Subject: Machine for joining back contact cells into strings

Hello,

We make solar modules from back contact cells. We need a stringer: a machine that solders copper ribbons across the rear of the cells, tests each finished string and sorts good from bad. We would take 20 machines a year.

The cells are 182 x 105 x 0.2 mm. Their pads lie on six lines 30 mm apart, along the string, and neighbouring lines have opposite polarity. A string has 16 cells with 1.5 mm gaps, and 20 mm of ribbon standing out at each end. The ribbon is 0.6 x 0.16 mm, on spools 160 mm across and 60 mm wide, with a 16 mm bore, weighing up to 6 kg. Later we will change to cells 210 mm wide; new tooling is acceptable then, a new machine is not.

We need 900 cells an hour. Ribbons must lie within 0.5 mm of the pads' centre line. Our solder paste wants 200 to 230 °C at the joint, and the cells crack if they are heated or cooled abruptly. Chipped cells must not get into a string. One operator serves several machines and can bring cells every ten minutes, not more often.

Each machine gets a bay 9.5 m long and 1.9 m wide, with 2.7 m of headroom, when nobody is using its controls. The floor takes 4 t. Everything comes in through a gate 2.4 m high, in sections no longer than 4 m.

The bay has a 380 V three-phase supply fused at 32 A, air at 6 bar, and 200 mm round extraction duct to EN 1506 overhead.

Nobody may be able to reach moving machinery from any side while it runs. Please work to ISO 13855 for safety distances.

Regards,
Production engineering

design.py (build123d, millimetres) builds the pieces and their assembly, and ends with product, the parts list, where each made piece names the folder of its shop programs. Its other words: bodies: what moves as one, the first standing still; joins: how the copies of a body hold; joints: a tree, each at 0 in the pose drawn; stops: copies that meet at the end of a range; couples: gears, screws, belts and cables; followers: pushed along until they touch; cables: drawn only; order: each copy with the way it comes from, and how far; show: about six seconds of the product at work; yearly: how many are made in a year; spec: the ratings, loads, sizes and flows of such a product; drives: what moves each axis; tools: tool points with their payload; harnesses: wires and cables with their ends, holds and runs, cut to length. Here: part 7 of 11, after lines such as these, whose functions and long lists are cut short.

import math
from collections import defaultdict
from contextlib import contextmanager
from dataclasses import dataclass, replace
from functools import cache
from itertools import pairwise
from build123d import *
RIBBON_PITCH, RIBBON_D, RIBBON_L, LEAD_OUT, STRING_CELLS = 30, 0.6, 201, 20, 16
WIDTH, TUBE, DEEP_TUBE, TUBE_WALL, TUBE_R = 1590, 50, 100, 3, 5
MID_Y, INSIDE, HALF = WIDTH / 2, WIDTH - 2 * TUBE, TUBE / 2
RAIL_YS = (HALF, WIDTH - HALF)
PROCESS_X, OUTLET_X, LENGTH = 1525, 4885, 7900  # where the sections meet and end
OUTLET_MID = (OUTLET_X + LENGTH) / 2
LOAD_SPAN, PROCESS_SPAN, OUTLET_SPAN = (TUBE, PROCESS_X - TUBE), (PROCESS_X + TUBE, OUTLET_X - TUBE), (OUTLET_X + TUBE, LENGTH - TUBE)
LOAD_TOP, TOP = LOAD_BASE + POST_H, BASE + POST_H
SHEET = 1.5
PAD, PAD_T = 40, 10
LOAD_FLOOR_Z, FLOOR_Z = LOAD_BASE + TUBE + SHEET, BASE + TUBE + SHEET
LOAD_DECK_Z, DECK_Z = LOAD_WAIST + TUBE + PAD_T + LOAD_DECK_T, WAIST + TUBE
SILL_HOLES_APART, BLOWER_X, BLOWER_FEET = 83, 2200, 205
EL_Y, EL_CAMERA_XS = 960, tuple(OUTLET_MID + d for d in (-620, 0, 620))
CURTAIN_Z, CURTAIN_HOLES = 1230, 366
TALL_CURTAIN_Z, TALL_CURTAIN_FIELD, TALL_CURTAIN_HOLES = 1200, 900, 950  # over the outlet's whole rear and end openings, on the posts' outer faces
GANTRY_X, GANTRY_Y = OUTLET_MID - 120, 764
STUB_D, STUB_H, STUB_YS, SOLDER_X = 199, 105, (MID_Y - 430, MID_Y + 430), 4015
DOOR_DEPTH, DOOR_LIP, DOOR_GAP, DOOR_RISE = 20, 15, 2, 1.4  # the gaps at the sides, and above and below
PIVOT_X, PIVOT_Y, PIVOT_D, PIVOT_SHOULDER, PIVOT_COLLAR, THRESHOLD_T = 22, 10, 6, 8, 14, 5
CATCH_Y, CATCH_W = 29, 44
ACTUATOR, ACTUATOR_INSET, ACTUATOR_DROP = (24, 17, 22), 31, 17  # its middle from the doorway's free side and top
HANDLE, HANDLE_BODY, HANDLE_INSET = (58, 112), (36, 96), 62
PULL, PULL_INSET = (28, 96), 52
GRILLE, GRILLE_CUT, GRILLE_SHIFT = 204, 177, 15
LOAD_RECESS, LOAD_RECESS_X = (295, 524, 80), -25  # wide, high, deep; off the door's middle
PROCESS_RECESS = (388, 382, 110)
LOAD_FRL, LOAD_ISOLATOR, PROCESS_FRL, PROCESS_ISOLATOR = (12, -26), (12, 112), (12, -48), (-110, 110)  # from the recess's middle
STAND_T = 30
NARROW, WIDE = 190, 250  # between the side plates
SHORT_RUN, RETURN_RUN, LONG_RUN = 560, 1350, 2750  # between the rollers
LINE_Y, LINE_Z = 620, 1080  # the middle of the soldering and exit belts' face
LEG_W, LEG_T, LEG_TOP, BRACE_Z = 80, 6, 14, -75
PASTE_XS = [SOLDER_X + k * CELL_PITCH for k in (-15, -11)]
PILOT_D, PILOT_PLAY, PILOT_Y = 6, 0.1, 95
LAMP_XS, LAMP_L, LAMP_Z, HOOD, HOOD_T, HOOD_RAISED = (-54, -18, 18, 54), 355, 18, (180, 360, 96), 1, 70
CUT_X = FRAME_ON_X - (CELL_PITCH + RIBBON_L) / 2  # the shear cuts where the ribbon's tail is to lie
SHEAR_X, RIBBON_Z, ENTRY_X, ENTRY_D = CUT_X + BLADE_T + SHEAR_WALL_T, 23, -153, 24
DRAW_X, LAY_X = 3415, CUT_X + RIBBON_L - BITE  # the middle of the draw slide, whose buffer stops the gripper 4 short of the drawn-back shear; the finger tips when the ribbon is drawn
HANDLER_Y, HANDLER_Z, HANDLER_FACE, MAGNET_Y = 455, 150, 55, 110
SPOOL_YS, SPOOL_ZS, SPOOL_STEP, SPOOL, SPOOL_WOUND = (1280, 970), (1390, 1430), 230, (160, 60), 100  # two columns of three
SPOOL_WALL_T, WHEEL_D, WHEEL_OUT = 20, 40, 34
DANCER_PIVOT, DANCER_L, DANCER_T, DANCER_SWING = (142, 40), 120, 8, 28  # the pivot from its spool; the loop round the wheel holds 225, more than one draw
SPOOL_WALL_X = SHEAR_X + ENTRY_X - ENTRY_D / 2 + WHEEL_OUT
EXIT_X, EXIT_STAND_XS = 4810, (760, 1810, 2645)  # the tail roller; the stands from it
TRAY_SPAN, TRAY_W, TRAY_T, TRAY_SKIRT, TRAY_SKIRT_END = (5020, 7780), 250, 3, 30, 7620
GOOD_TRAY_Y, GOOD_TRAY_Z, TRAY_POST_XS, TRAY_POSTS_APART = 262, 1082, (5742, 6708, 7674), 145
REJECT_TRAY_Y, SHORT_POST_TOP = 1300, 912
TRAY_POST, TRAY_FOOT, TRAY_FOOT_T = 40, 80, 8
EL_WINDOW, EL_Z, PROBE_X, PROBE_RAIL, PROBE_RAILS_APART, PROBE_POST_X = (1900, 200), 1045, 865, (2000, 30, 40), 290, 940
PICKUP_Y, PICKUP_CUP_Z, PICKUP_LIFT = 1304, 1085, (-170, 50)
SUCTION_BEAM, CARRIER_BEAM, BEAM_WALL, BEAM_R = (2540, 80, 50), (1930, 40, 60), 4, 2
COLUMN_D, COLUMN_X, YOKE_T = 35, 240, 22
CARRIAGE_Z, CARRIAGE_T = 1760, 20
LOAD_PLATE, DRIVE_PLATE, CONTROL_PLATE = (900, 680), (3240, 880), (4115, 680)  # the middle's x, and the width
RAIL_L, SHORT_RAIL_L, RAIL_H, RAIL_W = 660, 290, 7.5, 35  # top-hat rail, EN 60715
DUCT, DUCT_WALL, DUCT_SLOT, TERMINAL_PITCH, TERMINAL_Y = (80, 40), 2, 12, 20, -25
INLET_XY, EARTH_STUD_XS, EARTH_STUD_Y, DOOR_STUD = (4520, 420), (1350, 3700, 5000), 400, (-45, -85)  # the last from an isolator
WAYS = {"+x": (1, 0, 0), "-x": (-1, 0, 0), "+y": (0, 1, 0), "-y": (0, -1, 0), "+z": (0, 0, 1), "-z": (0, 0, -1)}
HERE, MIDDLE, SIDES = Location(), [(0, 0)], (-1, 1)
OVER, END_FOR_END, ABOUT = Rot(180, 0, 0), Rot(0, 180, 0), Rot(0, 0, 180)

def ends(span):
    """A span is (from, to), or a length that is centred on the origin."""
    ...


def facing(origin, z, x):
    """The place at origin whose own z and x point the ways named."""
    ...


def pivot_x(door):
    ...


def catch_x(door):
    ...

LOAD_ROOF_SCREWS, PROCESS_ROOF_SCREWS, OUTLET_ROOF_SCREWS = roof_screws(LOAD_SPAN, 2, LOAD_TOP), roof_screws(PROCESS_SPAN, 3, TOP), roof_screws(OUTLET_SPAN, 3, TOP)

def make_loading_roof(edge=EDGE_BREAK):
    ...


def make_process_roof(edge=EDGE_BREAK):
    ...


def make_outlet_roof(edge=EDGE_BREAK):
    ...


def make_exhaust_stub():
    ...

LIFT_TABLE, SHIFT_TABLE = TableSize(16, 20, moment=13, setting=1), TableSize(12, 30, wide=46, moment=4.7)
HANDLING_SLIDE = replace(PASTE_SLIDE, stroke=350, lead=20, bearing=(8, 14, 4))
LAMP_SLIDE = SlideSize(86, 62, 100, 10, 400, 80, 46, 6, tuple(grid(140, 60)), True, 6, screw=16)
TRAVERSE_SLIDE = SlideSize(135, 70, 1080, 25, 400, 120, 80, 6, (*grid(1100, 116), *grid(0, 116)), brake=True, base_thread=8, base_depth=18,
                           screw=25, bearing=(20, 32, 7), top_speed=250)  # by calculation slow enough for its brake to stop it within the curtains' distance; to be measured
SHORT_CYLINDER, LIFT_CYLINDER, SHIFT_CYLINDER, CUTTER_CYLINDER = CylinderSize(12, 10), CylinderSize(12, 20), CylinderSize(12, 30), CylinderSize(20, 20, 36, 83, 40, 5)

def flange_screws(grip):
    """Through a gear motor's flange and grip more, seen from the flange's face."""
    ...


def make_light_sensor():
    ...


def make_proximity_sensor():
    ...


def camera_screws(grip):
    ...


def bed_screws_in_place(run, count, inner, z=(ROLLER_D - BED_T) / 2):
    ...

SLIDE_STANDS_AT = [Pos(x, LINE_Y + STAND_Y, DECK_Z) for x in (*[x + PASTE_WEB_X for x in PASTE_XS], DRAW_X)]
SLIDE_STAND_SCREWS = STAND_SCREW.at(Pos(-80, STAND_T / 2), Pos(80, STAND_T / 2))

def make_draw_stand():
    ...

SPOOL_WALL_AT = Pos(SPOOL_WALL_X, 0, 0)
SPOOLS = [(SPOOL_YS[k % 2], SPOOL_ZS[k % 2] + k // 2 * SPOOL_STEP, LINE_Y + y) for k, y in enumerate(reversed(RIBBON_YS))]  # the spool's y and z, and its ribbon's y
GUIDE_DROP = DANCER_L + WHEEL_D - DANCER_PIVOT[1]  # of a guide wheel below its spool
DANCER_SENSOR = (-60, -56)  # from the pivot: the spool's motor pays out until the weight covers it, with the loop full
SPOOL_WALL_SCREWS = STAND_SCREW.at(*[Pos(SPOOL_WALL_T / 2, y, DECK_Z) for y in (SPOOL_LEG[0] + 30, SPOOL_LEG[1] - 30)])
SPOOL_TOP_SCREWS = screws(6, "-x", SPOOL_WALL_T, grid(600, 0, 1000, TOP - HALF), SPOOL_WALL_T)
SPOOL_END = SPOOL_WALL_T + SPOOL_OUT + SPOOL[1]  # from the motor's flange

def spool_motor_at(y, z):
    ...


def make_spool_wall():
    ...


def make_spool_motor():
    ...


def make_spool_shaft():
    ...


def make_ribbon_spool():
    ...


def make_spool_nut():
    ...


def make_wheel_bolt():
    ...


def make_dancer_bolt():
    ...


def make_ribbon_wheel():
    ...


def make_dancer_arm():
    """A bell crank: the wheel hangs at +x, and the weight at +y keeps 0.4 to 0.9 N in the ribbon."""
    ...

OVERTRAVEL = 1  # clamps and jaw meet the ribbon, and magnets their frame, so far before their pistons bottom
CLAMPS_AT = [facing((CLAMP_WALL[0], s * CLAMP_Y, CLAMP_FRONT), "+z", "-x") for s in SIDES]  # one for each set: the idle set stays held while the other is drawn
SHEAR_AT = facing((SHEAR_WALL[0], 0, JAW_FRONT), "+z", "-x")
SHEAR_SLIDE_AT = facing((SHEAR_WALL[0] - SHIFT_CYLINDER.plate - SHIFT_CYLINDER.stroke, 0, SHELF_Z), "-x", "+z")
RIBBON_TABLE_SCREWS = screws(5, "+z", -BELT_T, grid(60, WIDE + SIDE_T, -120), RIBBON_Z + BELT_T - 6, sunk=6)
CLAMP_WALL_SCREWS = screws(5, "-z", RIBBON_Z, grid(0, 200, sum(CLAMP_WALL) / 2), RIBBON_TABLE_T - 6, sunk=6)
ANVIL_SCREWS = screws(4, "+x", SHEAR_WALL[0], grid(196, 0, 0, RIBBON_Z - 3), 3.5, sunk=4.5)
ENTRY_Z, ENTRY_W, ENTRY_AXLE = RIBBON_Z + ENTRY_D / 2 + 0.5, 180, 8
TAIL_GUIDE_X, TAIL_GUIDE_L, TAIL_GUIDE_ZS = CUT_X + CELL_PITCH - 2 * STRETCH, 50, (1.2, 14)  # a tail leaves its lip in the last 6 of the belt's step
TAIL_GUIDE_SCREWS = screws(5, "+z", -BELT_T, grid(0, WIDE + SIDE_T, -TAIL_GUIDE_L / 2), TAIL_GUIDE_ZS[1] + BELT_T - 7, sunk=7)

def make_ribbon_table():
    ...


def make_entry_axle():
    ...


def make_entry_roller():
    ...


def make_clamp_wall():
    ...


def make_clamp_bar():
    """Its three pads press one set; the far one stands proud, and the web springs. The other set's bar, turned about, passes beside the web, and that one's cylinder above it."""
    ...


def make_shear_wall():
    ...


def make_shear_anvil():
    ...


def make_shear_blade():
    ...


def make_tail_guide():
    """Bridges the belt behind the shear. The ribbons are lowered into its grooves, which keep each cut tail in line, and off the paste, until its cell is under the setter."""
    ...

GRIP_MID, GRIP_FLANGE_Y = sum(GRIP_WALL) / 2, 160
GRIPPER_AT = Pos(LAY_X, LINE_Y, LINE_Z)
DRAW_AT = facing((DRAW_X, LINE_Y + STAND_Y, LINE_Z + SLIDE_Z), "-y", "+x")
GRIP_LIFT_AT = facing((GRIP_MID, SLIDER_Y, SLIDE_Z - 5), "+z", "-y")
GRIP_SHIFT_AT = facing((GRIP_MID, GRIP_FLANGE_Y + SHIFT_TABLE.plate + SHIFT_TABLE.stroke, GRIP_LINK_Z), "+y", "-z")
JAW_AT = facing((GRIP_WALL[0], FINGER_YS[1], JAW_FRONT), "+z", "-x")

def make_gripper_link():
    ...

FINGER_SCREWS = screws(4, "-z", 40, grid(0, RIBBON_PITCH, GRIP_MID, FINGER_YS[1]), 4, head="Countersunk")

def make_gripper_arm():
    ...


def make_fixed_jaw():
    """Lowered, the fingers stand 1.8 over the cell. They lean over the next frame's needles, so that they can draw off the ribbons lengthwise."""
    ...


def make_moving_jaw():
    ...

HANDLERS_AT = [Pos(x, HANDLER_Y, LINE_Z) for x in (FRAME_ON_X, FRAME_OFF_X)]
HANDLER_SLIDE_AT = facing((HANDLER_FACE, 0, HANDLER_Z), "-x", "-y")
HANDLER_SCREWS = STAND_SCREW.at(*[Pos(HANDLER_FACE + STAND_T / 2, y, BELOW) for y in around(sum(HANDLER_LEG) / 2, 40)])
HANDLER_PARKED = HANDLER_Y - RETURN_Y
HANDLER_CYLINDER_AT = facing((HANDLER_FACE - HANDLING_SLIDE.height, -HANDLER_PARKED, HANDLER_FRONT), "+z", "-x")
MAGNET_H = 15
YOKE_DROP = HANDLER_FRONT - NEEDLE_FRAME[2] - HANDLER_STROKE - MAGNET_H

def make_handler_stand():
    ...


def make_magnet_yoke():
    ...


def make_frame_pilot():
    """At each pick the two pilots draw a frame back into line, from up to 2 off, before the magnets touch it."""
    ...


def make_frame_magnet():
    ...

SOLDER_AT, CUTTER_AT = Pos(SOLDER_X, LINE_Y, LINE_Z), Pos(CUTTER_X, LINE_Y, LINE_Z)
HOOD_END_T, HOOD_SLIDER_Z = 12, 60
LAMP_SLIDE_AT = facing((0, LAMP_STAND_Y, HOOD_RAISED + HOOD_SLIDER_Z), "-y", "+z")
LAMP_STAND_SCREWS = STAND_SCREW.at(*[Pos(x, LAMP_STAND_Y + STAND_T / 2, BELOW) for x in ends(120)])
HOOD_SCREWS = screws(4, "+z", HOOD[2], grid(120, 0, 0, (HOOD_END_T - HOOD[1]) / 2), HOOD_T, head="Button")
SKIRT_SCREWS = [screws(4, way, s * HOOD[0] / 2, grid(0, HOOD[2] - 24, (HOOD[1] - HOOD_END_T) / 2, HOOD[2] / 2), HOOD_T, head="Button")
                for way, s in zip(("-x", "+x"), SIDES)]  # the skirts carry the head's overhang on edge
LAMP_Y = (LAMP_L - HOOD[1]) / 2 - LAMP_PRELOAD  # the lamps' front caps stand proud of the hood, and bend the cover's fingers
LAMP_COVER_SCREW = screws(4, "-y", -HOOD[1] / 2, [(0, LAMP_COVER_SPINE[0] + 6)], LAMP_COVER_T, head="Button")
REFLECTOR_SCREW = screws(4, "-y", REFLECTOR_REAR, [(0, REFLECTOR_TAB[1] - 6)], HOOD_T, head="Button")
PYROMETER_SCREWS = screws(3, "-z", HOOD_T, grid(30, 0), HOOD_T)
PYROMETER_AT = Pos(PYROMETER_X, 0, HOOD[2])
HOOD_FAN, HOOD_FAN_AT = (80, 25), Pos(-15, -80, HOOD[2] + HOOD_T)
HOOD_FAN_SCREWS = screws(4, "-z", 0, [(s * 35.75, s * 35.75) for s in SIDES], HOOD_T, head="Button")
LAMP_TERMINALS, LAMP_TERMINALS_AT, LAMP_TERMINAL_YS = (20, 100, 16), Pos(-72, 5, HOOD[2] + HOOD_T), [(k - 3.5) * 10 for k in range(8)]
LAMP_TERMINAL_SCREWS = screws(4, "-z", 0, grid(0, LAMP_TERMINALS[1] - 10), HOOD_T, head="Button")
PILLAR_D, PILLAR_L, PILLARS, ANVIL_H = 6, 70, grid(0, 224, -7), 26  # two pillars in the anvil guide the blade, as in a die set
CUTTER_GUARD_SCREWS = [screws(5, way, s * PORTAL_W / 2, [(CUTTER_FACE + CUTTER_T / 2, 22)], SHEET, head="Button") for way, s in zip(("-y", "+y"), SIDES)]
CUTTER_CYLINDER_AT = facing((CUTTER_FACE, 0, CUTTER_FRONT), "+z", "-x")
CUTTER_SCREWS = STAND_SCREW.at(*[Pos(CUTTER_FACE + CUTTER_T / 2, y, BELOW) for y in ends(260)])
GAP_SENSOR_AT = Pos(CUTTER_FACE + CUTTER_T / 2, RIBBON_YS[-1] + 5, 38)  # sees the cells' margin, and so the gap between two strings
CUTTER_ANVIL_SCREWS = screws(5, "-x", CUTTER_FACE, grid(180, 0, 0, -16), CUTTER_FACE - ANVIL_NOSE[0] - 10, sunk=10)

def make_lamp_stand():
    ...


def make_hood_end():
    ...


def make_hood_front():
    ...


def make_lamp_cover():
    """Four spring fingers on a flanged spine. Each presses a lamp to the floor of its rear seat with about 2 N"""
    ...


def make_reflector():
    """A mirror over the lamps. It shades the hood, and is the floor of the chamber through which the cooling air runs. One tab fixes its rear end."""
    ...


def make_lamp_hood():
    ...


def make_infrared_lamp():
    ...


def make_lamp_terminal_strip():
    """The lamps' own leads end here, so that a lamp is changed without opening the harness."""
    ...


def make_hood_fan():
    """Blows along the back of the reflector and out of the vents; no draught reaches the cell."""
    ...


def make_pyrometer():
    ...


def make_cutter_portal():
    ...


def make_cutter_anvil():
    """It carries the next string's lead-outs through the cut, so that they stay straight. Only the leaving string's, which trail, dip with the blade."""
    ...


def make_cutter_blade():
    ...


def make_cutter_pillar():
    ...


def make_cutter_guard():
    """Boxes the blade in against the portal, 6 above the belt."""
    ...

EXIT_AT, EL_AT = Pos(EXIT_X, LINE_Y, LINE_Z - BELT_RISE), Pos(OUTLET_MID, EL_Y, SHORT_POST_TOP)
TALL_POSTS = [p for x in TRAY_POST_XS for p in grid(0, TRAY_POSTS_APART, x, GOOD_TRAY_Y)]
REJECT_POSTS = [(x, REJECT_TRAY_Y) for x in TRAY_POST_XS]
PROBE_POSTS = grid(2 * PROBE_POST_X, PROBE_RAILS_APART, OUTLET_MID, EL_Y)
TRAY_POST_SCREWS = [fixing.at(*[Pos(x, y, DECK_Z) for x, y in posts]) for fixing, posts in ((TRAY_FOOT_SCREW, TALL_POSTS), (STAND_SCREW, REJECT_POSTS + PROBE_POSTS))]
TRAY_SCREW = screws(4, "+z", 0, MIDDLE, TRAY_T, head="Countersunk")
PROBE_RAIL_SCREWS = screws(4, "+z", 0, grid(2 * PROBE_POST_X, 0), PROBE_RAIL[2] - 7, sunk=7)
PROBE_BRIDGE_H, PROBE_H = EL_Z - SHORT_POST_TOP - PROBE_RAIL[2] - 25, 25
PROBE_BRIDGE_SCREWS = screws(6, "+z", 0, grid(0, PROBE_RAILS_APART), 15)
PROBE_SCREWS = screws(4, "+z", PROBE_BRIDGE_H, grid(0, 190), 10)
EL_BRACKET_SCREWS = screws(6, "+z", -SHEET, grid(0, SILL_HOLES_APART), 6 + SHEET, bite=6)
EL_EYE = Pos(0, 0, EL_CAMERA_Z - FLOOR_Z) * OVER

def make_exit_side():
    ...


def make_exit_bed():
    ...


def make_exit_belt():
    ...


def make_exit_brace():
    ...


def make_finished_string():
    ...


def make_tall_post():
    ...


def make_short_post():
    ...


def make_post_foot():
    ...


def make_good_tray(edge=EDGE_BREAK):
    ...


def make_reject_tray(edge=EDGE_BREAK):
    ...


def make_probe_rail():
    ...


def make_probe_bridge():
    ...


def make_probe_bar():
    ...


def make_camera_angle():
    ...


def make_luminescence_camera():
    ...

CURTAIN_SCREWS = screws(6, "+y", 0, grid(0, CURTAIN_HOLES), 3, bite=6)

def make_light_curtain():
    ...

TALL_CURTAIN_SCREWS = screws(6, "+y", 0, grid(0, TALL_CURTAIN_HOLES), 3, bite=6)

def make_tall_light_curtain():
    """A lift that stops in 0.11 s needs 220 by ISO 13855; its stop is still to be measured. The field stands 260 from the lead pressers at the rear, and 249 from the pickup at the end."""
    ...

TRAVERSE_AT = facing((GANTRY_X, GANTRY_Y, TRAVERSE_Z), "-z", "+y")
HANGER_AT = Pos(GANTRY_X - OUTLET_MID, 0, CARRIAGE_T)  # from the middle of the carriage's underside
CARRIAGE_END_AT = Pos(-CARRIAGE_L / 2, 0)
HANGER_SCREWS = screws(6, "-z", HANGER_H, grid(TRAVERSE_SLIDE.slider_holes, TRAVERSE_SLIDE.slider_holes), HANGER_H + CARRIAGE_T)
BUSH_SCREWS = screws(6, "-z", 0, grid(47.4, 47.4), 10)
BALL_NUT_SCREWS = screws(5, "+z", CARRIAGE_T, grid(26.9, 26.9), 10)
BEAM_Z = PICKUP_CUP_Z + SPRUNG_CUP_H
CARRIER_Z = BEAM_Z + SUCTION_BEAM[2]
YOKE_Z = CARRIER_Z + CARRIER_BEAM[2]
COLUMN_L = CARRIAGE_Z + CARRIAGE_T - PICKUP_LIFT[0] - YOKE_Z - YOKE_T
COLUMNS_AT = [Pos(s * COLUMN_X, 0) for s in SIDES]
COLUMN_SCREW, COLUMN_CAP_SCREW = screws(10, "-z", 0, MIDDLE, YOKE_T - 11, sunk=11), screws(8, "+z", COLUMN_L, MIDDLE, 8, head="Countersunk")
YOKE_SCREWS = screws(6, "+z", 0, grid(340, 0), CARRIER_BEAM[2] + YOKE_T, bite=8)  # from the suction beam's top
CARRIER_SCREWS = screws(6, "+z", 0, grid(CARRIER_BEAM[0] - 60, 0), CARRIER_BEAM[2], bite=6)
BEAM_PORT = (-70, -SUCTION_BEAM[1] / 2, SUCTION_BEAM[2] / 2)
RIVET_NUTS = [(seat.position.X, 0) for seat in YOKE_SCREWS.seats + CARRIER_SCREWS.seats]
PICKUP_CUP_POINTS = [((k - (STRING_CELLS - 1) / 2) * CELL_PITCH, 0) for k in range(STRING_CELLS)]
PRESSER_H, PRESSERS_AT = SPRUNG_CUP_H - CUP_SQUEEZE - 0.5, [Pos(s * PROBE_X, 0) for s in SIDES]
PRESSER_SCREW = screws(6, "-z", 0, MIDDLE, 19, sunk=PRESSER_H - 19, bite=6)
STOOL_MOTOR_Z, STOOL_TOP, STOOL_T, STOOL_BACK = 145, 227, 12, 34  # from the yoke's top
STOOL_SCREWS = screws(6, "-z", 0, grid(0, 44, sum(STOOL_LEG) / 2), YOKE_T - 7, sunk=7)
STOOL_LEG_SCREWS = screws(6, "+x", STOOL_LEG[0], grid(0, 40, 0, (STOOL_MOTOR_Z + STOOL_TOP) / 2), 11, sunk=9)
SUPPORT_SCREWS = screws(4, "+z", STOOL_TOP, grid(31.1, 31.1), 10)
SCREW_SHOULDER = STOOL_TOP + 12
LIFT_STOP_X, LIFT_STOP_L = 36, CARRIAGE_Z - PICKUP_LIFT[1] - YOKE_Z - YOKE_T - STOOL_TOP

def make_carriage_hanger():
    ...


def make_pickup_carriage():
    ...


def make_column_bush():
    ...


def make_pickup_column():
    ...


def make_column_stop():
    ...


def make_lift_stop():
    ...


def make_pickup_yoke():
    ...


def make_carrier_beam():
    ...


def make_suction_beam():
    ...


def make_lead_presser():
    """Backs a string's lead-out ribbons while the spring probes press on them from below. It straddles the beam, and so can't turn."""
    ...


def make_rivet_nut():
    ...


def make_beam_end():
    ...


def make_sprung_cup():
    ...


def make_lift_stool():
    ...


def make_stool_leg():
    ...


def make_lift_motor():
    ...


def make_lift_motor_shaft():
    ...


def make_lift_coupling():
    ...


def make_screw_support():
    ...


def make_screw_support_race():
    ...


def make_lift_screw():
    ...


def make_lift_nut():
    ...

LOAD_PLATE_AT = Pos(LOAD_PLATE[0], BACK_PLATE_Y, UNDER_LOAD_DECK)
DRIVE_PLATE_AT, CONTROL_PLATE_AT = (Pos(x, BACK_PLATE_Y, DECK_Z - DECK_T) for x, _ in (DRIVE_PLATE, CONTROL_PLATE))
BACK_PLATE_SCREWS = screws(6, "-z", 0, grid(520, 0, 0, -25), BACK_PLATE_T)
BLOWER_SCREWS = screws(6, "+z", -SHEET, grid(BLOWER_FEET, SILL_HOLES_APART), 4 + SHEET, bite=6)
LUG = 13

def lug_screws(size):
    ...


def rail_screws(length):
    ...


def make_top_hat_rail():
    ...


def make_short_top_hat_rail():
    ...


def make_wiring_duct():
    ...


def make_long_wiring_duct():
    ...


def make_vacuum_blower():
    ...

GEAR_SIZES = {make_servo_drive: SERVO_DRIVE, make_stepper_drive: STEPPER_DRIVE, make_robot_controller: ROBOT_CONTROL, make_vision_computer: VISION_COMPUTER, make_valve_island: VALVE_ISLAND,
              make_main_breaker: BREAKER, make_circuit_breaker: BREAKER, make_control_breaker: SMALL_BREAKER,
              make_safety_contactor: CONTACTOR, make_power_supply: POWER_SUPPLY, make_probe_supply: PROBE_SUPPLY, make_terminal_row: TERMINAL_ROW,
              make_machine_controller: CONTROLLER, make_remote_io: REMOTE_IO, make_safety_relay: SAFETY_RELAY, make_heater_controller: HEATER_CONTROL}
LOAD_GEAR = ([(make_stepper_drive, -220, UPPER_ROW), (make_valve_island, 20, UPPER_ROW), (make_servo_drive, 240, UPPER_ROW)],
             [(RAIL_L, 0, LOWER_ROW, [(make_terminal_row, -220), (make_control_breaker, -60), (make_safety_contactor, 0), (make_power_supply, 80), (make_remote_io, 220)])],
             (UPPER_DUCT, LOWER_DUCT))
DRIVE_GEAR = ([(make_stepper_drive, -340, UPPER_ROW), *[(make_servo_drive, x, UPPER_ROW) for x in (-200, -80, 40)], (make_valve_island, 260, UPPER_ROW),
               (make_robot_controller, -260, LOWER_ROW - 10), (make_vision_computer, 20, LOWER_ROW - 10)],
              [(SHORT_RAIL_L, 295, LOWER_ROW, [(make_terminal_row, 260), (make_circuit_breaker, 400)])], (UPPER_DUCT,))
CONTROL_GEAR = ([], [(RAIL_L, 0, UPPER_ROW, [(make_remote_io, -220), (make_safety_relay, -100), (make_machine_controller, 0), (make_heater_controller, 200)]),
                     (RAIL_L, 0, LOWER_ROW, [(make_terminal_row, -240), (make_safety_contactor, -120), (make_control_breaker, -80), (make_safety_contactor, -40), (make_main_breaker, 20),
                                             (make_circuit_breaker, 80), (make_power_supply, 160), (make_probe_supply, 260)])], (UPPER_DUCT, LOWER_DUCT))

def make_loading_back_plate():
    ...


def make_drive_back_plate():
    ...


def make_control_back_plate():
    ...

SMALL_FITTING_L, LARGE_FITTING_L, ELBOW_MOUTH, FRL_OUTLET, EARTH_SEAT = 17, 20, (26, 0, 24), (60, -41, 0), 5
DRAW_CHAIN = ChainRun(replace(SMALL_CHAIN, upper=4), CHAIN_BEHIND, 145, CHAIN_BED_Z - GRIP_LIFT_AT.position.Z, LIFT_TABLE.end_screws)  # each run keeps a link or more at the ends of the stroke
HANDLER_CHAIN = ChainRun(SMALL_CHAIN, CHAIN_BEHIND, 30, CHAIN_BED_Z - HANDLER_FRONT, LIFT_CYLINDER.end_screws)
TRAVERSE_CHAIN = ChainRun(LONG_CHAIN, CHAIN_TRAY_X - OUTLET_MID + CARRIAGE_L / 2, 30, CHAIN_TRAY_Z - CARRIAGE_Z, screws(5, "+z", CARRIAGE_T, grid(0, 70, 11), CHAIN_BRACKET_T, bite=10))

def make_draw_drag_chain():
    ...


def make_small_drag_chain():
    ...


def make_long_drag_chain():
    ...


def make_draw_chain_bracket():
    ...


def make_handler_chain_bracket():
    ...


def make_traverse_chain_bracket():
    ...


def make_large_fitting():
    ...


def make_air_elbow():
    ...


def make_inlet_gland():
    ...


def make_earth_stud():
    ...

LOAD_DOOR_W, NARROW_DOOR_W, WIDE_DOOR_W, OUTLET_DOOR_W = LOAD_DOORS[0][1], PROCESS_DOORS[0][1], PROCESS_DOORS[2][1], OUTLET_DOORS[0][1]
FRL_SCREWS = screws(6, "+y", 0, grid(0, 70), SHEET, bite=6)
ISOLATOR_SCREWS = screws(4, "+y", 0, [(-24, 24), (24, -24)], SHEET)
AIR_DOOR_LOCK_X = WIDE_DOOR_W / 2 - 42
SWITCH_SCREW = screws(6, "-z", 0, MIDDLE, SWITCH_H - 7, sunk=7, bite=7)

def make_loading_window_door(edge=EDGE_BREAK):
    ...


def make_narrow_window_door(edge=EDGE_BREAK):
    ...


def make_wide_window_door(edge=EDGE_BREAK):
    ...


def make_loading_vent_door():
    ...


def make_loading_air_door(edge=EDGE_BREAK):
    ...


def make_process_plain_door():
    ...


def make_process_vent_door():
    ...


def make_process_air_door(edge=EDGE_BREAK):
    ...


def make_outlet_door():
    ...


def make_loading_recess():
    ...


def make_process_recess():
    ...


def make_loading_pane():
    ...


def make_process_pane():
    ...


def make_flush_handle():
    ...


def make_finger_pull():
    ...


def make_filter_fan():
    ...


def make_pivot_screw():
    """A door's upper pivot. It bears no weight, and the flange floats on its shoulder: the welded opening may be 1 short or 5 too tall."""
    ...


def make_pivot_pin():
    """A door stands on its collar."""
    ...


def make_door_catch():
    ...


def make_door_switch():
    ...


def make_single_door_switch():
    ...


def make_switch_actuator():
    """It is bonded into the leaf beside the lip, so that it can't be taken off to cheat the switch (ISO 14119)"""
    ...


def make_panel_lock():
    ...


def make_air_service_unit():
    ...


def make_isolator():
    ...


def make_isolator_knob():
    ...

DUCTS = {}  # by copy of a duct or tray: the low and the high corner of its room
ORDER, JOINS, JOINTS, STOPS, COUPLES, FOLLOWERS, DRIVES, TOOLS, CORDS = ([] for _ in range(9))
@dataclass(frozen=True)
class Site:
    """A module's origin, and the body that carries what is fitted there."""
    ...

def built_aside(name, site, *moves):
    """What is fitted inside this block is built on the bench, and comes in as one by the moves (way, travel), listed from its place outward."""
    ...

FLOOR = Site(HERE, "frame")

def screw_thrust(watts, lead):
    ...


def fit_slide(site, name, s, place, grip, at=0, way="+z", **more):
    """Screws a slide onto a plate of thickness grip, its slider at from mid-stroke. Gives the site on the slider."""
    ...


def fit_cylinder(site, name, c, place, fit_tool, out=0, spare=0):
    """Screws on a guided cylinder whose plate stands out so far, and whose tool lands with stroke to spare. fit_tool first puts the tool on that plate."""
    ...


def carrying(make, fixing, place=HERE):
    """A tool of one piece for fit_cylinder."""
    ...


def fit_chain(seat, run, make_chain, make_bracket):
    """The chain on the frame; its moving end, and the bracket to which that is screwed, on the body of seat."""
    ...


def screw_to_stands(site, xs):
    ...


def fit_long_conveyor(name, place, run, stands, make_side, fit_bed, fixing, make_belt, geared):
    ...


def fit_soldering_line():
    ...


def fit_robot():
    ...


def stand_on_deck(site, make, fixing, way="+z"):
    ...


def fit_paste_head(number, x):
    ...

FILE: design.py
def fit_ribbon_head():
    site = FLOOR.at(Pos(SHEAR_X, LINE_Y, LINE_Z))

    def shear_head(plate):
        head = Site(site.origin, plate.body)
        with built_aside("shear head", head, ("+x", 60)):
            head.fit(make_shear_wall)
            fit_cylinder(head, "ribbon shear", SHORT_CYLINDER, SHEAR_AT, carrying(make_shear_blade, SHORT_CYLINDER.plate_screws(6)))
            head.fit(make_shear_anvil, way="-z")
            head.screw(ANVIL_SCREWS)
        plate.screw(SHIFT_CYLINDER.plate_screws(3.5, 4.5, SHIFT_CYLINDER.stroke))

    with built_aside("ribbon head", site, ("+z", 30)):
        table = site.fit(make_ribbon_table)
        site.fit(make_clamp_wall)
        site.screw(CLAMP_WALL_SCREWS)
        for name, place, turn in (("rear", CLAMPS_AT[1], Pos(SHORT_CYLINDER.thick, 0) * ABOUT), ("front", CLAMPS_AT[0], HERE)):
            fit_cylinder(site, f"{name} ribbon clamp", SHORT_CYLINDER, place, carrying(make_clamp_bar, SHORT_CYLINDER.plate_screws(7), turn), spare=OVERTRAVEL)
        entry = site.at(Pos(ENTRY_X, 0, ENTRY_Z))
        entry.joint("entry roller", "hinge", "+y").fit(make_entry_roller, way="-x")
        entry.fit(make_entry_axle, way="-y", travel=ENTRY_W + 30, press=[table])
        fit_cylinder(site, "shear slide", SHIFT_CYLINDER, SHEAR_SLIDE_AT, shear_head, SHIFT_CYLINDER.stroke)
    site.screw(RIBBON_TABLE_SCREWS)
    bridge = FLOOR.at(Pos(TAIL_GUIDE_X, LINE_Y, LINE_Z))
    bridge.fit(make_tail_guide)
    bridge.screw(TAIL_GUIDE_SCREWS)


def fit_ribbon_gripper():
    stand_on_deck(FLOOR.at(SLIDE_STANDS_AT[2]), make_draw_stand, SLIDE_STAND_SCREWS)
    draw = fit_slide(FLOOR, "ribbon draw", HANDLING_SLIDE, DRAW_AT, STAND_T, LAY_X + GRIP_MID - DRAW_X, after={"shear slide": -SHIFT_CYLINDER.stroke}).at(GRIPPER_AT)

    def jaws(plate):
        arm = Site(draw.origin, plate.body)
        arm.fit(make_gripper_arm, way="-y")
        plate.screw(SHIFT_TABLE.plate_screws(10, out=SHIFT_TABLE.stroke))
        arm.fit(make_fixed_jaw, way="-z")
        arm.screw(FINGER_SCREWS)
        fit_cylinder(arm, "gripper jaw", SHORT_CYLINDER, JAW_AT, carrying(make_moving_jaw, SHORT_CYLINDER.plate_screws(6)), spare=OVERTRAVEL)

    def shifter(plate):
        link = Site(draw.origin, plate.body)
        link.fit(make_gripper_link, way="-z")
        plate.screw(LIFT_TABLE.plate_screws(10))
        fit_cylinder(link, "gripper shift", SHIFT_TABLE, GRIP_SHIFT_AT, jaws, SHIFT_TABLE.stroke)

    fit_cylinder(draw, "gripper lift", LIFT_TABLE, GRIP_LIFT_AT, shifter, spare=LIFT_TABLE.setting)
    fit_chain(draw.at(GRIP_LIFT_AT), DRAW_CHAIN, make_draw_drag_chain, make_draw_chain_bracket)


def fit_wheel(site, name):
    site.joint(name, "hinge", "+z", at=(0, 0, WHEEL_OUT / 2)).fit(make_ribbon_wheel)
    site.fit(make_wheel_bolt, travel=55)


def fit_spools():
    wall = FLOOR.at(SPOOL_WALL_AT)
    stand_on_deck(wall, make_spool_wall, SPOOL_WALL_SCREWS, "-x")
    wall.screw(SPOOL_TOP_SCREWS)
    r = WHEEL_D / 2
    for number, (y, z, ribbon) in enumerate(SPOOLS, 1):
        flange = wall.at(spool_motor_at(y, z))
        shaft = flange.joint(f"spool {number}", "hinge", "-z")
        shaft.driven(flange.fit_unit([(flange, make_spool_motor), (shaft, make_spool_shaft)], "-z", SPOOL_END + TUBE + 30), 5, 6, 720)
        flange.screw(flange_screws(0), ("-z", 120))
        pivot_y, pivot_z, guide_z = y + DANCER_PIVOT[0], z + DANCER_PIVOT[1], z - GUIDE_DROP
        pivot = wall.at(facing((0, pivot_y, pivot_z), "-x", "-z"))
        dancer = pivot.joint(f"dancer {number}", "hinge", "+z", ends(2 * DANCER_SWING), (0, 0, DANCER_T / 2), holds_by="load")
        dancer.fit(make_dancer_arm, Pos(0, 0, 0.1))
        pivot.fit(make_dancer_bolt)
        shaft.fit(make_ribbon_spool, Pos(0, 0, SPOOL_END - SPOOL[1]), travel=80)
        shaft.fit(make_spool_nut, Pos(0, 0, SPOOL_END))
        wall.fit(make_proximity_sensor, facing((SPOOL_WALL_T, pivot_y + DANCER_SENSOR[0], pivot_z + DANCER_SENSOR[1]), "+x", "+y"), [("+x", 150), ("+y", 600)])
        fit_wheel(dancer.at(Pos(DANCER_L, 0, DANCER_T + 0.1)), f"dancer wheel {number}")
        fit_wheel(wall.at(facing((0, ribbon + r, guide_z), "-x", "-y")), f"guide wheel {number}")
        x, out, level = SPOOL_WALL_X - WHEEL_OUT, SPOOL_WALL_X - WHEEL_OUT - DANCER_T, LINE_Z + RIBBON_Z + 0.5
        loop = [(dancer.body, (out, pivot_y + u, pivot_z - DANCER_L + v), toward) for u, v, toward in ((0, r, "+y"), (r, 0, "-z"), (0, -r, "-y"))]
        way = [("frame", (out, y, z - SPOOL_WOUND / 2 - 0.5), "+y"), *loop, ("frame", (x, ribbon + r, guide_z + r), "-y"), ("frame", (x, ribbon, guide_z), "-z"),
               ("frame", (x, ribbon, LINE_Z + ENTRY_Z), "-z"), ("frame", (SHEAR_X + ENTRY_X, ribbon, level), "+x"), ("frame", (CUT_X - 0.5, ribbon, level), "+x")]
        CORDS.append({"d": RIBBON_D, "finish": "tin", "through": [[body, list(point), list(WAYS[toward])] for body, point, toward in way]})


def fit_handler(name, place):
    site = FLOOR.at(place)
    stand_on_deck(site, make_handler_stand, HANDLER_SCREWS)
    carriage = fit_slide(site, name, HANDLING_SLIDE, HANDLER_SLIDE_AT, STAND_T, HANDLER_PARKED)

    def magnets(plate):
        carrying(make_magnet_yoke, LIFT_CYLINDER.plate_screws(10))(plate)
        for make, y in ((make_frame_pilot, PILOT_Y), (make_frame_magnet, MAGNET_Y)):
            plate.fit_unit([(plate.at(Pos(LIFT_CYLINDER.thick / 2, s * y, -YOKE_DROP)), make) for s in SIDES], "-z", 10)
        plate.carries(0.6, LIFT_CYLINDER.thick / 2, 0, -YOKE_DROP - MAGNET_H)

    fit_cylinder(carriage, name + " stroke", LIFT_CYLINDER, HANDLER_CYLINDER_AT, magnets, spare=OVERTRAVEL)
    fit_chain(carriage.at(HANDLER_CYLINDER_AT), HANDLER_CHAIN, make_small_drag_chain, make_handler_chain_bracket)


def fit_infrared_head():
    site = FLOOR.at(SOLDER_AT)
    stand_on_deck(site, make_lamp_stand, LAMP_STAND_SCREWS)
    head = fit_slide(site, "lamp lift", LAMP_SLIDE, LAMP_SLIDE_AT, STAND_T).at(Pos(0, 0, HOOD_RAISED))
    head.fit(make_hood_end, way="-y")
    head.screw(LAMP_SLIDE.slider_screws(HOOD_END_T).at(Pos(0, 0, -HOOD_RAISED) * LAMP_SLIDE_AT))
    head.fit(make_reflector, way="-y")
    head.screw(REFLECTOR_SCREW)
    head.fit(make_hood_front, way="-y")
    with built_aside("lamp hood", head, ("+z", 100)):
        head.fit(make_lamp_hood)
        head.fit(make_pyrometer, PYROMETER_AT)
        head.screw(PYROMETER_SCREWS.at(PYROMETER_AT))
        head.fit(make_hood_fan, HOOD_FAN_AT)
        head.screw(HOOD_FAN_SCREWS.at(HOOD_FAN_AT))
        head.fit(make_lamp_terminal_strip, LAMP_TERMINALS_AT)
        head.screw(LAMP_TERMINAL_SCREWS.at(LAMP_TERMINALS_AT))
    for fixing in (*SKIRT_SCREWS, HOOD_SCREWS):
        head.screw(fixing)
    head.fit_unit([(head.at(Pos(x, LAMP_Y, LAMP_Z)), make_infrared_lamp) for x in LAMP_XS], "-y", HOOD[1])
    head.fit(make_lamp_cover, way="-y")
    head.screw(LAMP_COVER_SCREW)


def fit_cutter():
    site = FLOOR.at(CUTTER_AT)
    with built_aside("cutter", site, ("+z", 400)):
        site.fit(make_cutter_portal)
        anvil = site.fit(make_cutter_anvil, way="-x")
        site.screw(CUTTER_ANVIL_SCREWS)
        site.fit(make_light_sensor, GAP_SENSOR_AT)
        fit_cylinder(site, "string cutter", CUTTER_CYLINDER, CUTTER_CYLINDER_AT, carrying(make_cutter_blade, CUTTER_CYLINDER.plate_screws(9)))
        for x, y in PILLARS:
            site.fit(make_cutter_pillar, Pos(x, y, 2 - ANVIL_H), travel=PILLAR_L + 5, press=[anvil])
    site.screw(CUTTER_SCREWS, ("-z", 80))


def fit_cutter_guard():
    site = FLOOR.at(CUTTER_AT)
    site.fit(make_cutter_guard, way="-x", travel=70)
    for fixing in CUTTER_GUARD_SCREWS:
        site.screw(fixing)


def fit_process():
    fit_soldering_line()
    fit_robot()
    for number, x in enumerate(PASTE_XS, 1):
        fit_paste_head(number, x)
    fit_ribbon_head()
    fit_ribbon_gripper()
    fit_spools()
    for name, place in zip(("frame setter", "frame lifter"), HANDLERS_AT):
        fit_handler(name, place)
    fit_infrared_head()
    fit_cutter()

def fit_trays_and_probes():
    for points, make, z in ((TALL_POSTS, make_post_foot, DECK_Z), (TALL_POSTS, make_tall_post, DECK_Z + TRAY_FOOT_T), (REJECT_POSTS + PROBE_POSTS, make_short_post, DECK_Z)):
        FLOOR.fit_unit([(FLOOR.at(Pos(x, y, z)), make) for x, y in points])
    for fixing in TRAY_POST_SCREWS:
        FLOOR.screw(fixing, ("-z", 80))
    for make, posts, y, z in ((make_good_tray, TALL_POSTS, GOOD_TRAY_Y, GOOD_TRAY_Z - TRAY_T), (make_reject_tray, REJECT_POSTS, REJECT_TRAY_Y, SHORT_POST_TOP)):
        FLOOR.fit(make, Pos(TRAY_SPAN[0], y, z))
        FLOOR.screw(TRAY_SCREW.at(*[Pos(*post, z) for post in posts]))
    for y in ends(PROBE_RAILS_APART):
        rail = FLOOR.at(EL_AT * Pos(0, y))
        rail.fit(make_probe_rail)
        rail.screw(PROBE_RAIL_SCREWS)
    for x in ends(2 * PROBE_X):
        bridge = FLOOR.at(EL_AT * Pos(x, 0, PROBE_RAIL[2]))
        bridge.fit(make_probe_bridge)
        bridge.screw(PROBE_BRIDGE_SCREWS)
        bridge.fit(make_probe_bar, Pos(0, 0, PROBE_BRIDGE_H))
        bridge.screw(PROBE_SCREWS)
    for x in EL_CAMERA_XS:
        site = FLOOR.at(Pos(x, EL_Y, FLOOR_Z))
        site.fit(make_camera_angle)
        site.screw(EL_BRACKET_SCREWS)
        site.fit(make_luminescence_camera, EL_EYE, "-x", 200)
        site.screw(camera_screws(6).at(EL_EYE))
    for x, turn in ((OUTLET_X + HALF, HERE), (LENGTH - HALF, END_FOR_END)):
        site = FLOOR.at(Pos(x, TUBE, CURTAIN_Z) * turn)
        site.fit(make_light_curtain, way="+y")
        site.screw(CURTAIN_SCREWS)
    for x, y, up, looks in ((OUTLET_X + HALF, WIDTH, "+z", "+x"), (LENGTH - HALF, WIDTH, "-z", "-x"), (LENGTH, RAIL_YS[1], "+z", "-y"), (LENGTH, RAIL_YS[0], "-z", "+y")):
        site = FLOOR.at(facing((x, y, TALL_CURTAIN_Z), up, looks))
        site.fit(make_tall_light_curtain, way="+y")
        site.screw(TALL_CURTAIN_SCREWS)


def fit_pickup():
    traverse = fit_slide(FLOOR, "string traverse", TRAVERSE_SLIDE, TRAVERSE_AT, PAD_T, PICKUP_Y - GANTRY_Y, [("+z", 100), ("-x", 60), ("+z", 220)])
    carriage = traverse.at(Pos(OUTLET_MID, PICKUP_Y, CARRIAGE_Z))
    lift = traverse.at(Pos(OUTLET_MID, PICKUP_Y, 0)).joint("string lift", "slide", "+z", PICKUP_LIFT, (COLUMN_X, 0, CARRIAGE_Z))
    yoke = lift.at(Pos(0, 0, YOKE_Z + YOKE_T))
    rotor = yoke.joint("string lift screw", "hinge", "+z", at=(0, 0, STOOL_TOP))
    with built_aside("string pickup", lift, ("-z", 450)):
        yoke.fit(make_lift_stool)
        flange, top = Pos(0, 0, STOOL_MOTOR_Z), Pos(0, 0, STOOL_TOP)
        hubs = rotor.fit(make_lift_coupling, Pos(0, 0, STOOL_MOTOR_Z + 14), "-x", 60)
        motor = yoke.fit_unit([(yoke.at(flange * Rot(0, 0, 90)), make_lift_motor), (rotor.at(flange), make_lift_motor_shaft)], "-z", 40)
        yoke.screw(flange_screws(0).at(flange))
        _, race = yoke.fit_unit([(yoke.at(top), make_screw_support), (rotor.at(top), make_screw_support_race)])
        yoke.screw(SUPPORT_SCREWS)
        yoke.fit(make_stool_leg, way="+x")
        yoke.screw(STOOL_LEG_SCREWS)
        yoke.fit(make_pickup_yoke, way="-z")
        yoke.screw(STOOL_SCREWS)
        for place in COLUMNS_AT:
            yoke.fit(make_pickup_column, place)
            yoke.screw(COLUMN_SCREW.at(place))
            carriage.fit(make_column_bush, place, travel=320)
        carriage.fit(make_pickup_carriage, travel=200)
        carriage.screw(BUSH_SCREWS.at(*COLUMNS_AT), ("-z", 125))
        carriage.fit(make_lift_stop, Pos(LIFT_STOP_X, 0), "-z", 20)
        screw, nut = yoke.fit_unit([(rotor.at(Pos(0, 0, SCREW_SHOULDER)), make_lift_screw), (carriage, make_lift_nut)], travel=340)
        JOINS.extend([[race, screw, "press"], [hubs, screw, "clamp"], [hubs, motor[1], "clamp"]])
        carriage.screw(BALL_NUT_SCREWS)
        for place in COLUMNS_AT:
            yoke.fit(make_column_stop, place * Pos(0, 0, COLUMN_L))
            yoke.screw(COLUMN_CAP_SCREW.at(place))
        carriage.fit(make_carriage_hanger, HANGER_AT)
    carriage.screw(HANGER_SCREWS.at(HANGER_AT), ("-z", 130))
    fit_chain(carriage.at(CARRIAGE_END_AT), TRAVERSE_CHAIN, make_long_drag_chain, make_traverse_chain_bracket)
    beam, carrier = lift.at(Pos(0, 0, BEAM_Z)), lift.at(Pos(0, 0, CARRIER_Z))
    with built_aside("suction beam", lift, ("-z", 20), ("+y", 400)):
        manifold = beam.fit(make_suction_beam)
        for x, y in RIVET_NUTS:
            beam.fit(make_rivet_nut, Pos(x, y, SUCTION_BEAM[2]), crimp=[manifold])
        for turn in (HERE, ABOUT):
            beam.at(turn).fit(make_beam_end, Pos(SUCTION_BEAM[0] / 2, 0), "+x", glue=[manifold])
        beam.fit_unit([(beam.at(Pos(x, y)), make_sprung_cup) for x, y in PICKUP_CUP_POINTS], "-z", 8)
        beam.fit_unit([(beam.at(place), make_lead_presser) for place in PRESSERS_AT], "-z", 10)
        beam.screw(PRESSER_SCREW.at(*PRESSERS_AT))
        beam.fit(make_large_fitting, facing(BEAM_PORT, "-y", "+x"), "-y", 8)
        carrier.fit(make_carrier_beam)
        carrier.screw(CARRIER_SCREWS)
    carrier.screw(YOKE_SCREWS)
    COUPLES.append({"follows": rotor.body, "drive": lift.body, "ratio": 36, "between": [screw, nut], "unit": True})
    lift.driven(motor, screw_thrust(400, 10), 3 * screw_thrust(400, 10), 500, True)
    lift.carries(0.5, 0, 0, PICKUP_CUP_Z)


def fit_outlet():
    loops = fit_long_conveyor("exit belt", EXIT_AT, LONG_RUN, EXIT_STAND_XS, make_exit_side, lambda s: s.fit(make_exit_bed), bed_screws_in_place(LONG_RUN, 3, WIDE), make_exit_belt, 1)
    FLOOR.fit(make_finished_string, Pos(OUTLET_MID, LINE_Y, LINE_Z), rests=loops)
    brace = FLOOR.at(EXIT_AT * Pos(EXIT_STAND_XS[-1], 0, BRACE_Z))
    brace.fit(make_exit_brace, way="+x", travel=LEG_W)
    screw_to_stands(brace, [0])
    fit_pickup()
    fit_trays_and_probes()


TERMINALS = {}  # by copy of control gear: its plate's place and width, its own x and z there, and the width, height and depth over its terminals


def fit_back_plate(name, make, place, width, gear, drop):
    plate, (units, rails, ducts) = FLOOR.at(place), gear
    with built_aside(name, plate, ("-z", drop), ("-y", 400)):
        sheet = plate.fit(make)
        for make_unit, x, z in units:
            wide, high, deep = size = GEAR_SIZES[make_unit]
            TERMINALS[plate.fit(make_unit, Pos(x, 0, z), "-y")] = (place, width, x, z, wide, high - 2 * LUG, deep - 8)
            plate.screw(lug_screws(size).at(Pos(x, 0, z)))
        for length, middle, z, row in rails:
            rail = plate.fit(make_top_hat_rail if length == RAIL_L else make_short_top_hat_rail, Pos(middle, 0, z), "-y")
            plate.screw(rail_screws(length).at(Pos(middle, 0, z)))
            for make_unit, x in row:
                wide, high, deep = GEAR_SIZES[make_unit]
                TERMINALS[plate.fit(make_unit, Pos(x, -RAIL_H, z), "-y", snap=[rail])] = (place, width, x, z, wide, high, RAIL_H + 0.7 * deep)
        for z in ducts:
            duct = plate.fit(make_wiring_duct if width == CONTROL_PLATE[1] else make_long_wiring_duct, Pos(0, 0, z), "-y", glue=[sheet])
            DUCTS[duct] = (plate.point(-width / 2, -DUCT[0], z - DUCT[1] / 2), plate.point(width / 2, 0, z + DUCT[1] / 2))
    plate.screw(BACK_PLATE_SCREWS, ("-z", drop), ("-y", 400))


def fit_control_gear():
    fit_back_plate("loading plate", make_loading_back_plate, LOAD_PLATE_AT, LOAD_PLATE[1], LOAD_GEAR, 65)
    fit_back_plate("drive plate", make_drive_back_plate, DRIVE_PLATE_AT, DRIVE_PLATE[1], DRIVE_GEAR, 36)
    fit_back_plate("control plate", make_control_back_plate, CONTROL_PLATE_AT, CONTROL_PLATE[1], CONTROL_GEAR, 36)
    blower = FLOOR.at(Pos(BLOWER_X, EL_Y, FLOOR_Z))
    blower.fit(make_vacuum_blower)
    blower.screw(BLOWER_SCREWS)
    FLOOR.fit(make_inlet_gland, Pos(*INLET_XY, FLOOR_Z), snap=["Process floor-1"])
    for x, z, floor in zip(EARTH_STUD_XS, (LOAD_FLOOR_Z, FLOOR_Z, FLOOR_Z), ("Loading floor-1", "Process floor-1", "Outlet floor-1")):
        FLOOR.fit(make_earth_stud, Pos(x, EARTH_STUD_Y, z), weld=[floor])


def open_angle(corner_r, corner_x):
    """How far a door swings before its face meets the rounded corner of the post or door beside its pivot."""
    x, y = PIVOT_X + corner_x + corner_r, PIVOT_Y - corner_r
    return round(180 - math.degrees(math.asin((PIVOT_Y + corner_r) / math.hypot(x, y)) + math.atan2(y, x)) - 0.05, 1)


def with_handle(site, upright, door, width):
    site.fit(make_flush_handle, Pos(width / 2 - HANDLE_INSET, 0, 0), "-y", snap=[door])


def with_pull(site, upright, door, width):
    site.fit(make_finger_pull, Pos(width / 2 - PULL_INSET, 0, 0), "-y", snap=[door])


def with_lock(site, upright, door, width):
    site.fit(make_panel_lock, Pos(AIR_DOOR_LOCK_X, 0, 0), "-y", snap=[door])


def with_pane(site, upright, door, width):
    site.fit(make_loading_pane if width == LOAD_DOOR_W else make_process_pane, Pos(0, SHEET, 0), "+y", 20, glue=[door])  # foam tape


def with_grille(site, upright, door, width):
    site.fit(make_filter_fan, Pos(0 if width == LOAD_DOOR_W else GRILLE_SHIFT, 0, 0) * upright, "-y", 70, snap=[door])


def with_air_service(site, upright, door, width):
    name, make, x, size, frl, isolator = (("loading", make_loading_recess, LOAD_RECESS_X, LOAD_RECESS, LOAD_FRL, LOAD_ISOLATOR) if width == LOAD_DOOR_W
                                          else ("process", make_process_recess, 0, PROCESS_RECESS, PROCESS_FRL, PROCESS_ISOLATOR))
    wall = site.at(Pos(x, size[2], 0) * upright)
    tray = wall.fit(make, Pos(0, SHEET, 0) * ABOUT, "+y", weld=[door])
    unit, switch = (wall.at(Pos(u, 0, v)) for u, v in (frl, isolator))
    switch.fit(make_earth_stud, facing((DOOR_STUD[0], SHEET, DOOR_STUD[1]), "+y", "+z"), "+y", weld=[tray])
    with built_aside(f"{name} air service", unit, ("-y", 120)):
        unit.fit(make_air_service_unit)
        unit.fit(make_air_elbow, facing(FRL_OUTLET, "+x", "+y"), "+x", 10)
    unit.screw(FRL_SCREWS)
    knob = switch.joint(f"{name} isolator", "hinge", "-y", (0, 90), (0, -45, 0))
    knob.held_by(switch.fit_unit([(switch, make_isolator), (knob, make_isolator_knob)], "-y", 120))
    switch.screw(ISOLATOR_SCREWS)


FITTINGS = {make_loading_window_door: (with_pane, with_handle), make_narrow_window_door: (with_pane, with_handle), make_wide_window_door: (with_pane, with_handle),
            make_loading_vent_door: (with_grille, with_handle), make_process_vent_door: (with_grille, with_handle), make_process_plain_door: (with_handle,),
            make_loading_air_door: (with_air_service, with_pull), make_process_air_door: (with_air_service, with_lock), make_outlet_door: (with_pull,)}


def fit_catches(doors, opening):
    """Gives the copies by their x."""
    return {x: FLOOR.fit(make_door_catch, Pos(x, CATCH_Y, opening[1]), "-z", 10) for x in sorted({catch_x(door) for door in doors})}


def fit_switches(doors, opening, rear):
    """Gives the copies by their x."""
    y, turn = (WIDTH - CATCH_Y, ABOUT) if rear else (CATCH_Y, HERE)
    switches = {}
    for x, shared in sorted({(catch_x(door), door[3]) for door in doors}):
        site = FLOOR.at(Pos(x, y, opening[1]) * turn)
        switches[x] = site.fit(make_door_switch if shared else make_single_door_switch, way="-z", travel=10)
        site.screw(SWITCH_SCREW)
    return switches


def hang_doors(name, doors, opening, leaves, switches=None, rear=False):
    wall = FLOOR.at(Pos(0, WIDTH * rear, 0))
    turn, inward, height = ABOUT if rear else HERE, -1 if rear else 1, opening[1] - opening[0]
    catches = switches or fit_catches(doors, opening)
    for number, (door, make) in sorted(enumerate(zip(doors, leaves), 1), key=lambda entry: with_air_service not in FITTINGS[entry[1][1]]):
        middle, width, side, _ = door
        upright = HERE if side * inward < 0 else END_FOR_END
        frame = wall.at(Pos(middle, 0, sum(opening) / 2) * turn * upright)
        beside_door = any(abs(other[0] - middle - side * width) < 1 for other in doors)
        swing = open_angle(2 * SHEET, DOOR_GAP) if beside_door else open_angle(TUBE_R, 0)
        site = frame.joint(f"{name} door {number}", "hinge", "-z", (0, swing), (PIVOT_X - width / 2, PIVOT_Y, 0))
        fittings = list(FITTINGS[make])
        up, down = ("+z", "-z") if upright is HERE else ("-z", "+z")
        foot = wall.at(Pos(pivot_x(door), inward * PIVOT_Y, opening[0]) * turn)
        foot.fit(make_pivot_pin, travel=10)
        off_the_pin = [(up, PIVOT_SHOULDER + 1), ("-y", 150)]
        if fittings[0] in (with_pane, with_air_service):
            with built_aside(site.body, site, *off_the_pin):
                leaf = site.fit(make)
                fittings.pop(0)(site, upright, leaf, width)
                if switches:
                    site.fit(make_switch_actuator, Pos(width / 2 - ACTUATOR_INSET, SHEET) * upright * Pos(0, 0, height / 2 - ACTUATOR_DROP), "+y", glue=[leaf])
        else:
            leaf = site.fit(make, way=off_the_pin)
        ORDER[-1]["turn"] = {"at": foot.point(0, -PIVOT_COLLAR / 2, DOOR_RISE), "axis": foot.way("+x"), "angle": 3}  # it is set on the pin leaning out, and then stood up
        by_handle = [(down, height / 2), ("+x", width - PULL_INSET - PIVOT_X), ("-y", 40)]
        by_next_opening = [(down, 60), ("+y", 30), ("+x", width + 100)]
        frame.fit(make_pivot_screw, Pos(PIVOT_X - width / 2, PIVOT_Y) * upright * Pos(0, 0, height / 2) * OVER, by_next_opening if with_air_service in FITTINGS[make] else by_handle)
        for fitting in fittings:
            fitting(site, upright, leaf, width)
        site.stops(0, leaf, catches[catch_x(door)])  # its magnet keeps the door shut; on plumb pivots an open door stays where it is left


def fit_roofs():
    for make, span, top, fixing in ((make_loading_roof, LOAD_SPAN, LOAD_TOP, LOAD_ROOF_SCREWS), (make_process_roof, PROCESS_SPAN, TOP, PROCESS_ROOF_SCREWS),
                                    (make_outlet_roof, OUTLET_SPAN, TOP, OUTLET_ROOF_SCREWS)):
        FLOOR.fit(make, Pos(span[0], 0, top))
        FLOOR.screw(fixing)
    for y in STUB_YS:
        FLOOR.fit(make_exhaust_stub, Pos(SOLDER_X, y, TOP + SHEET), weld=["Process roof-1"])
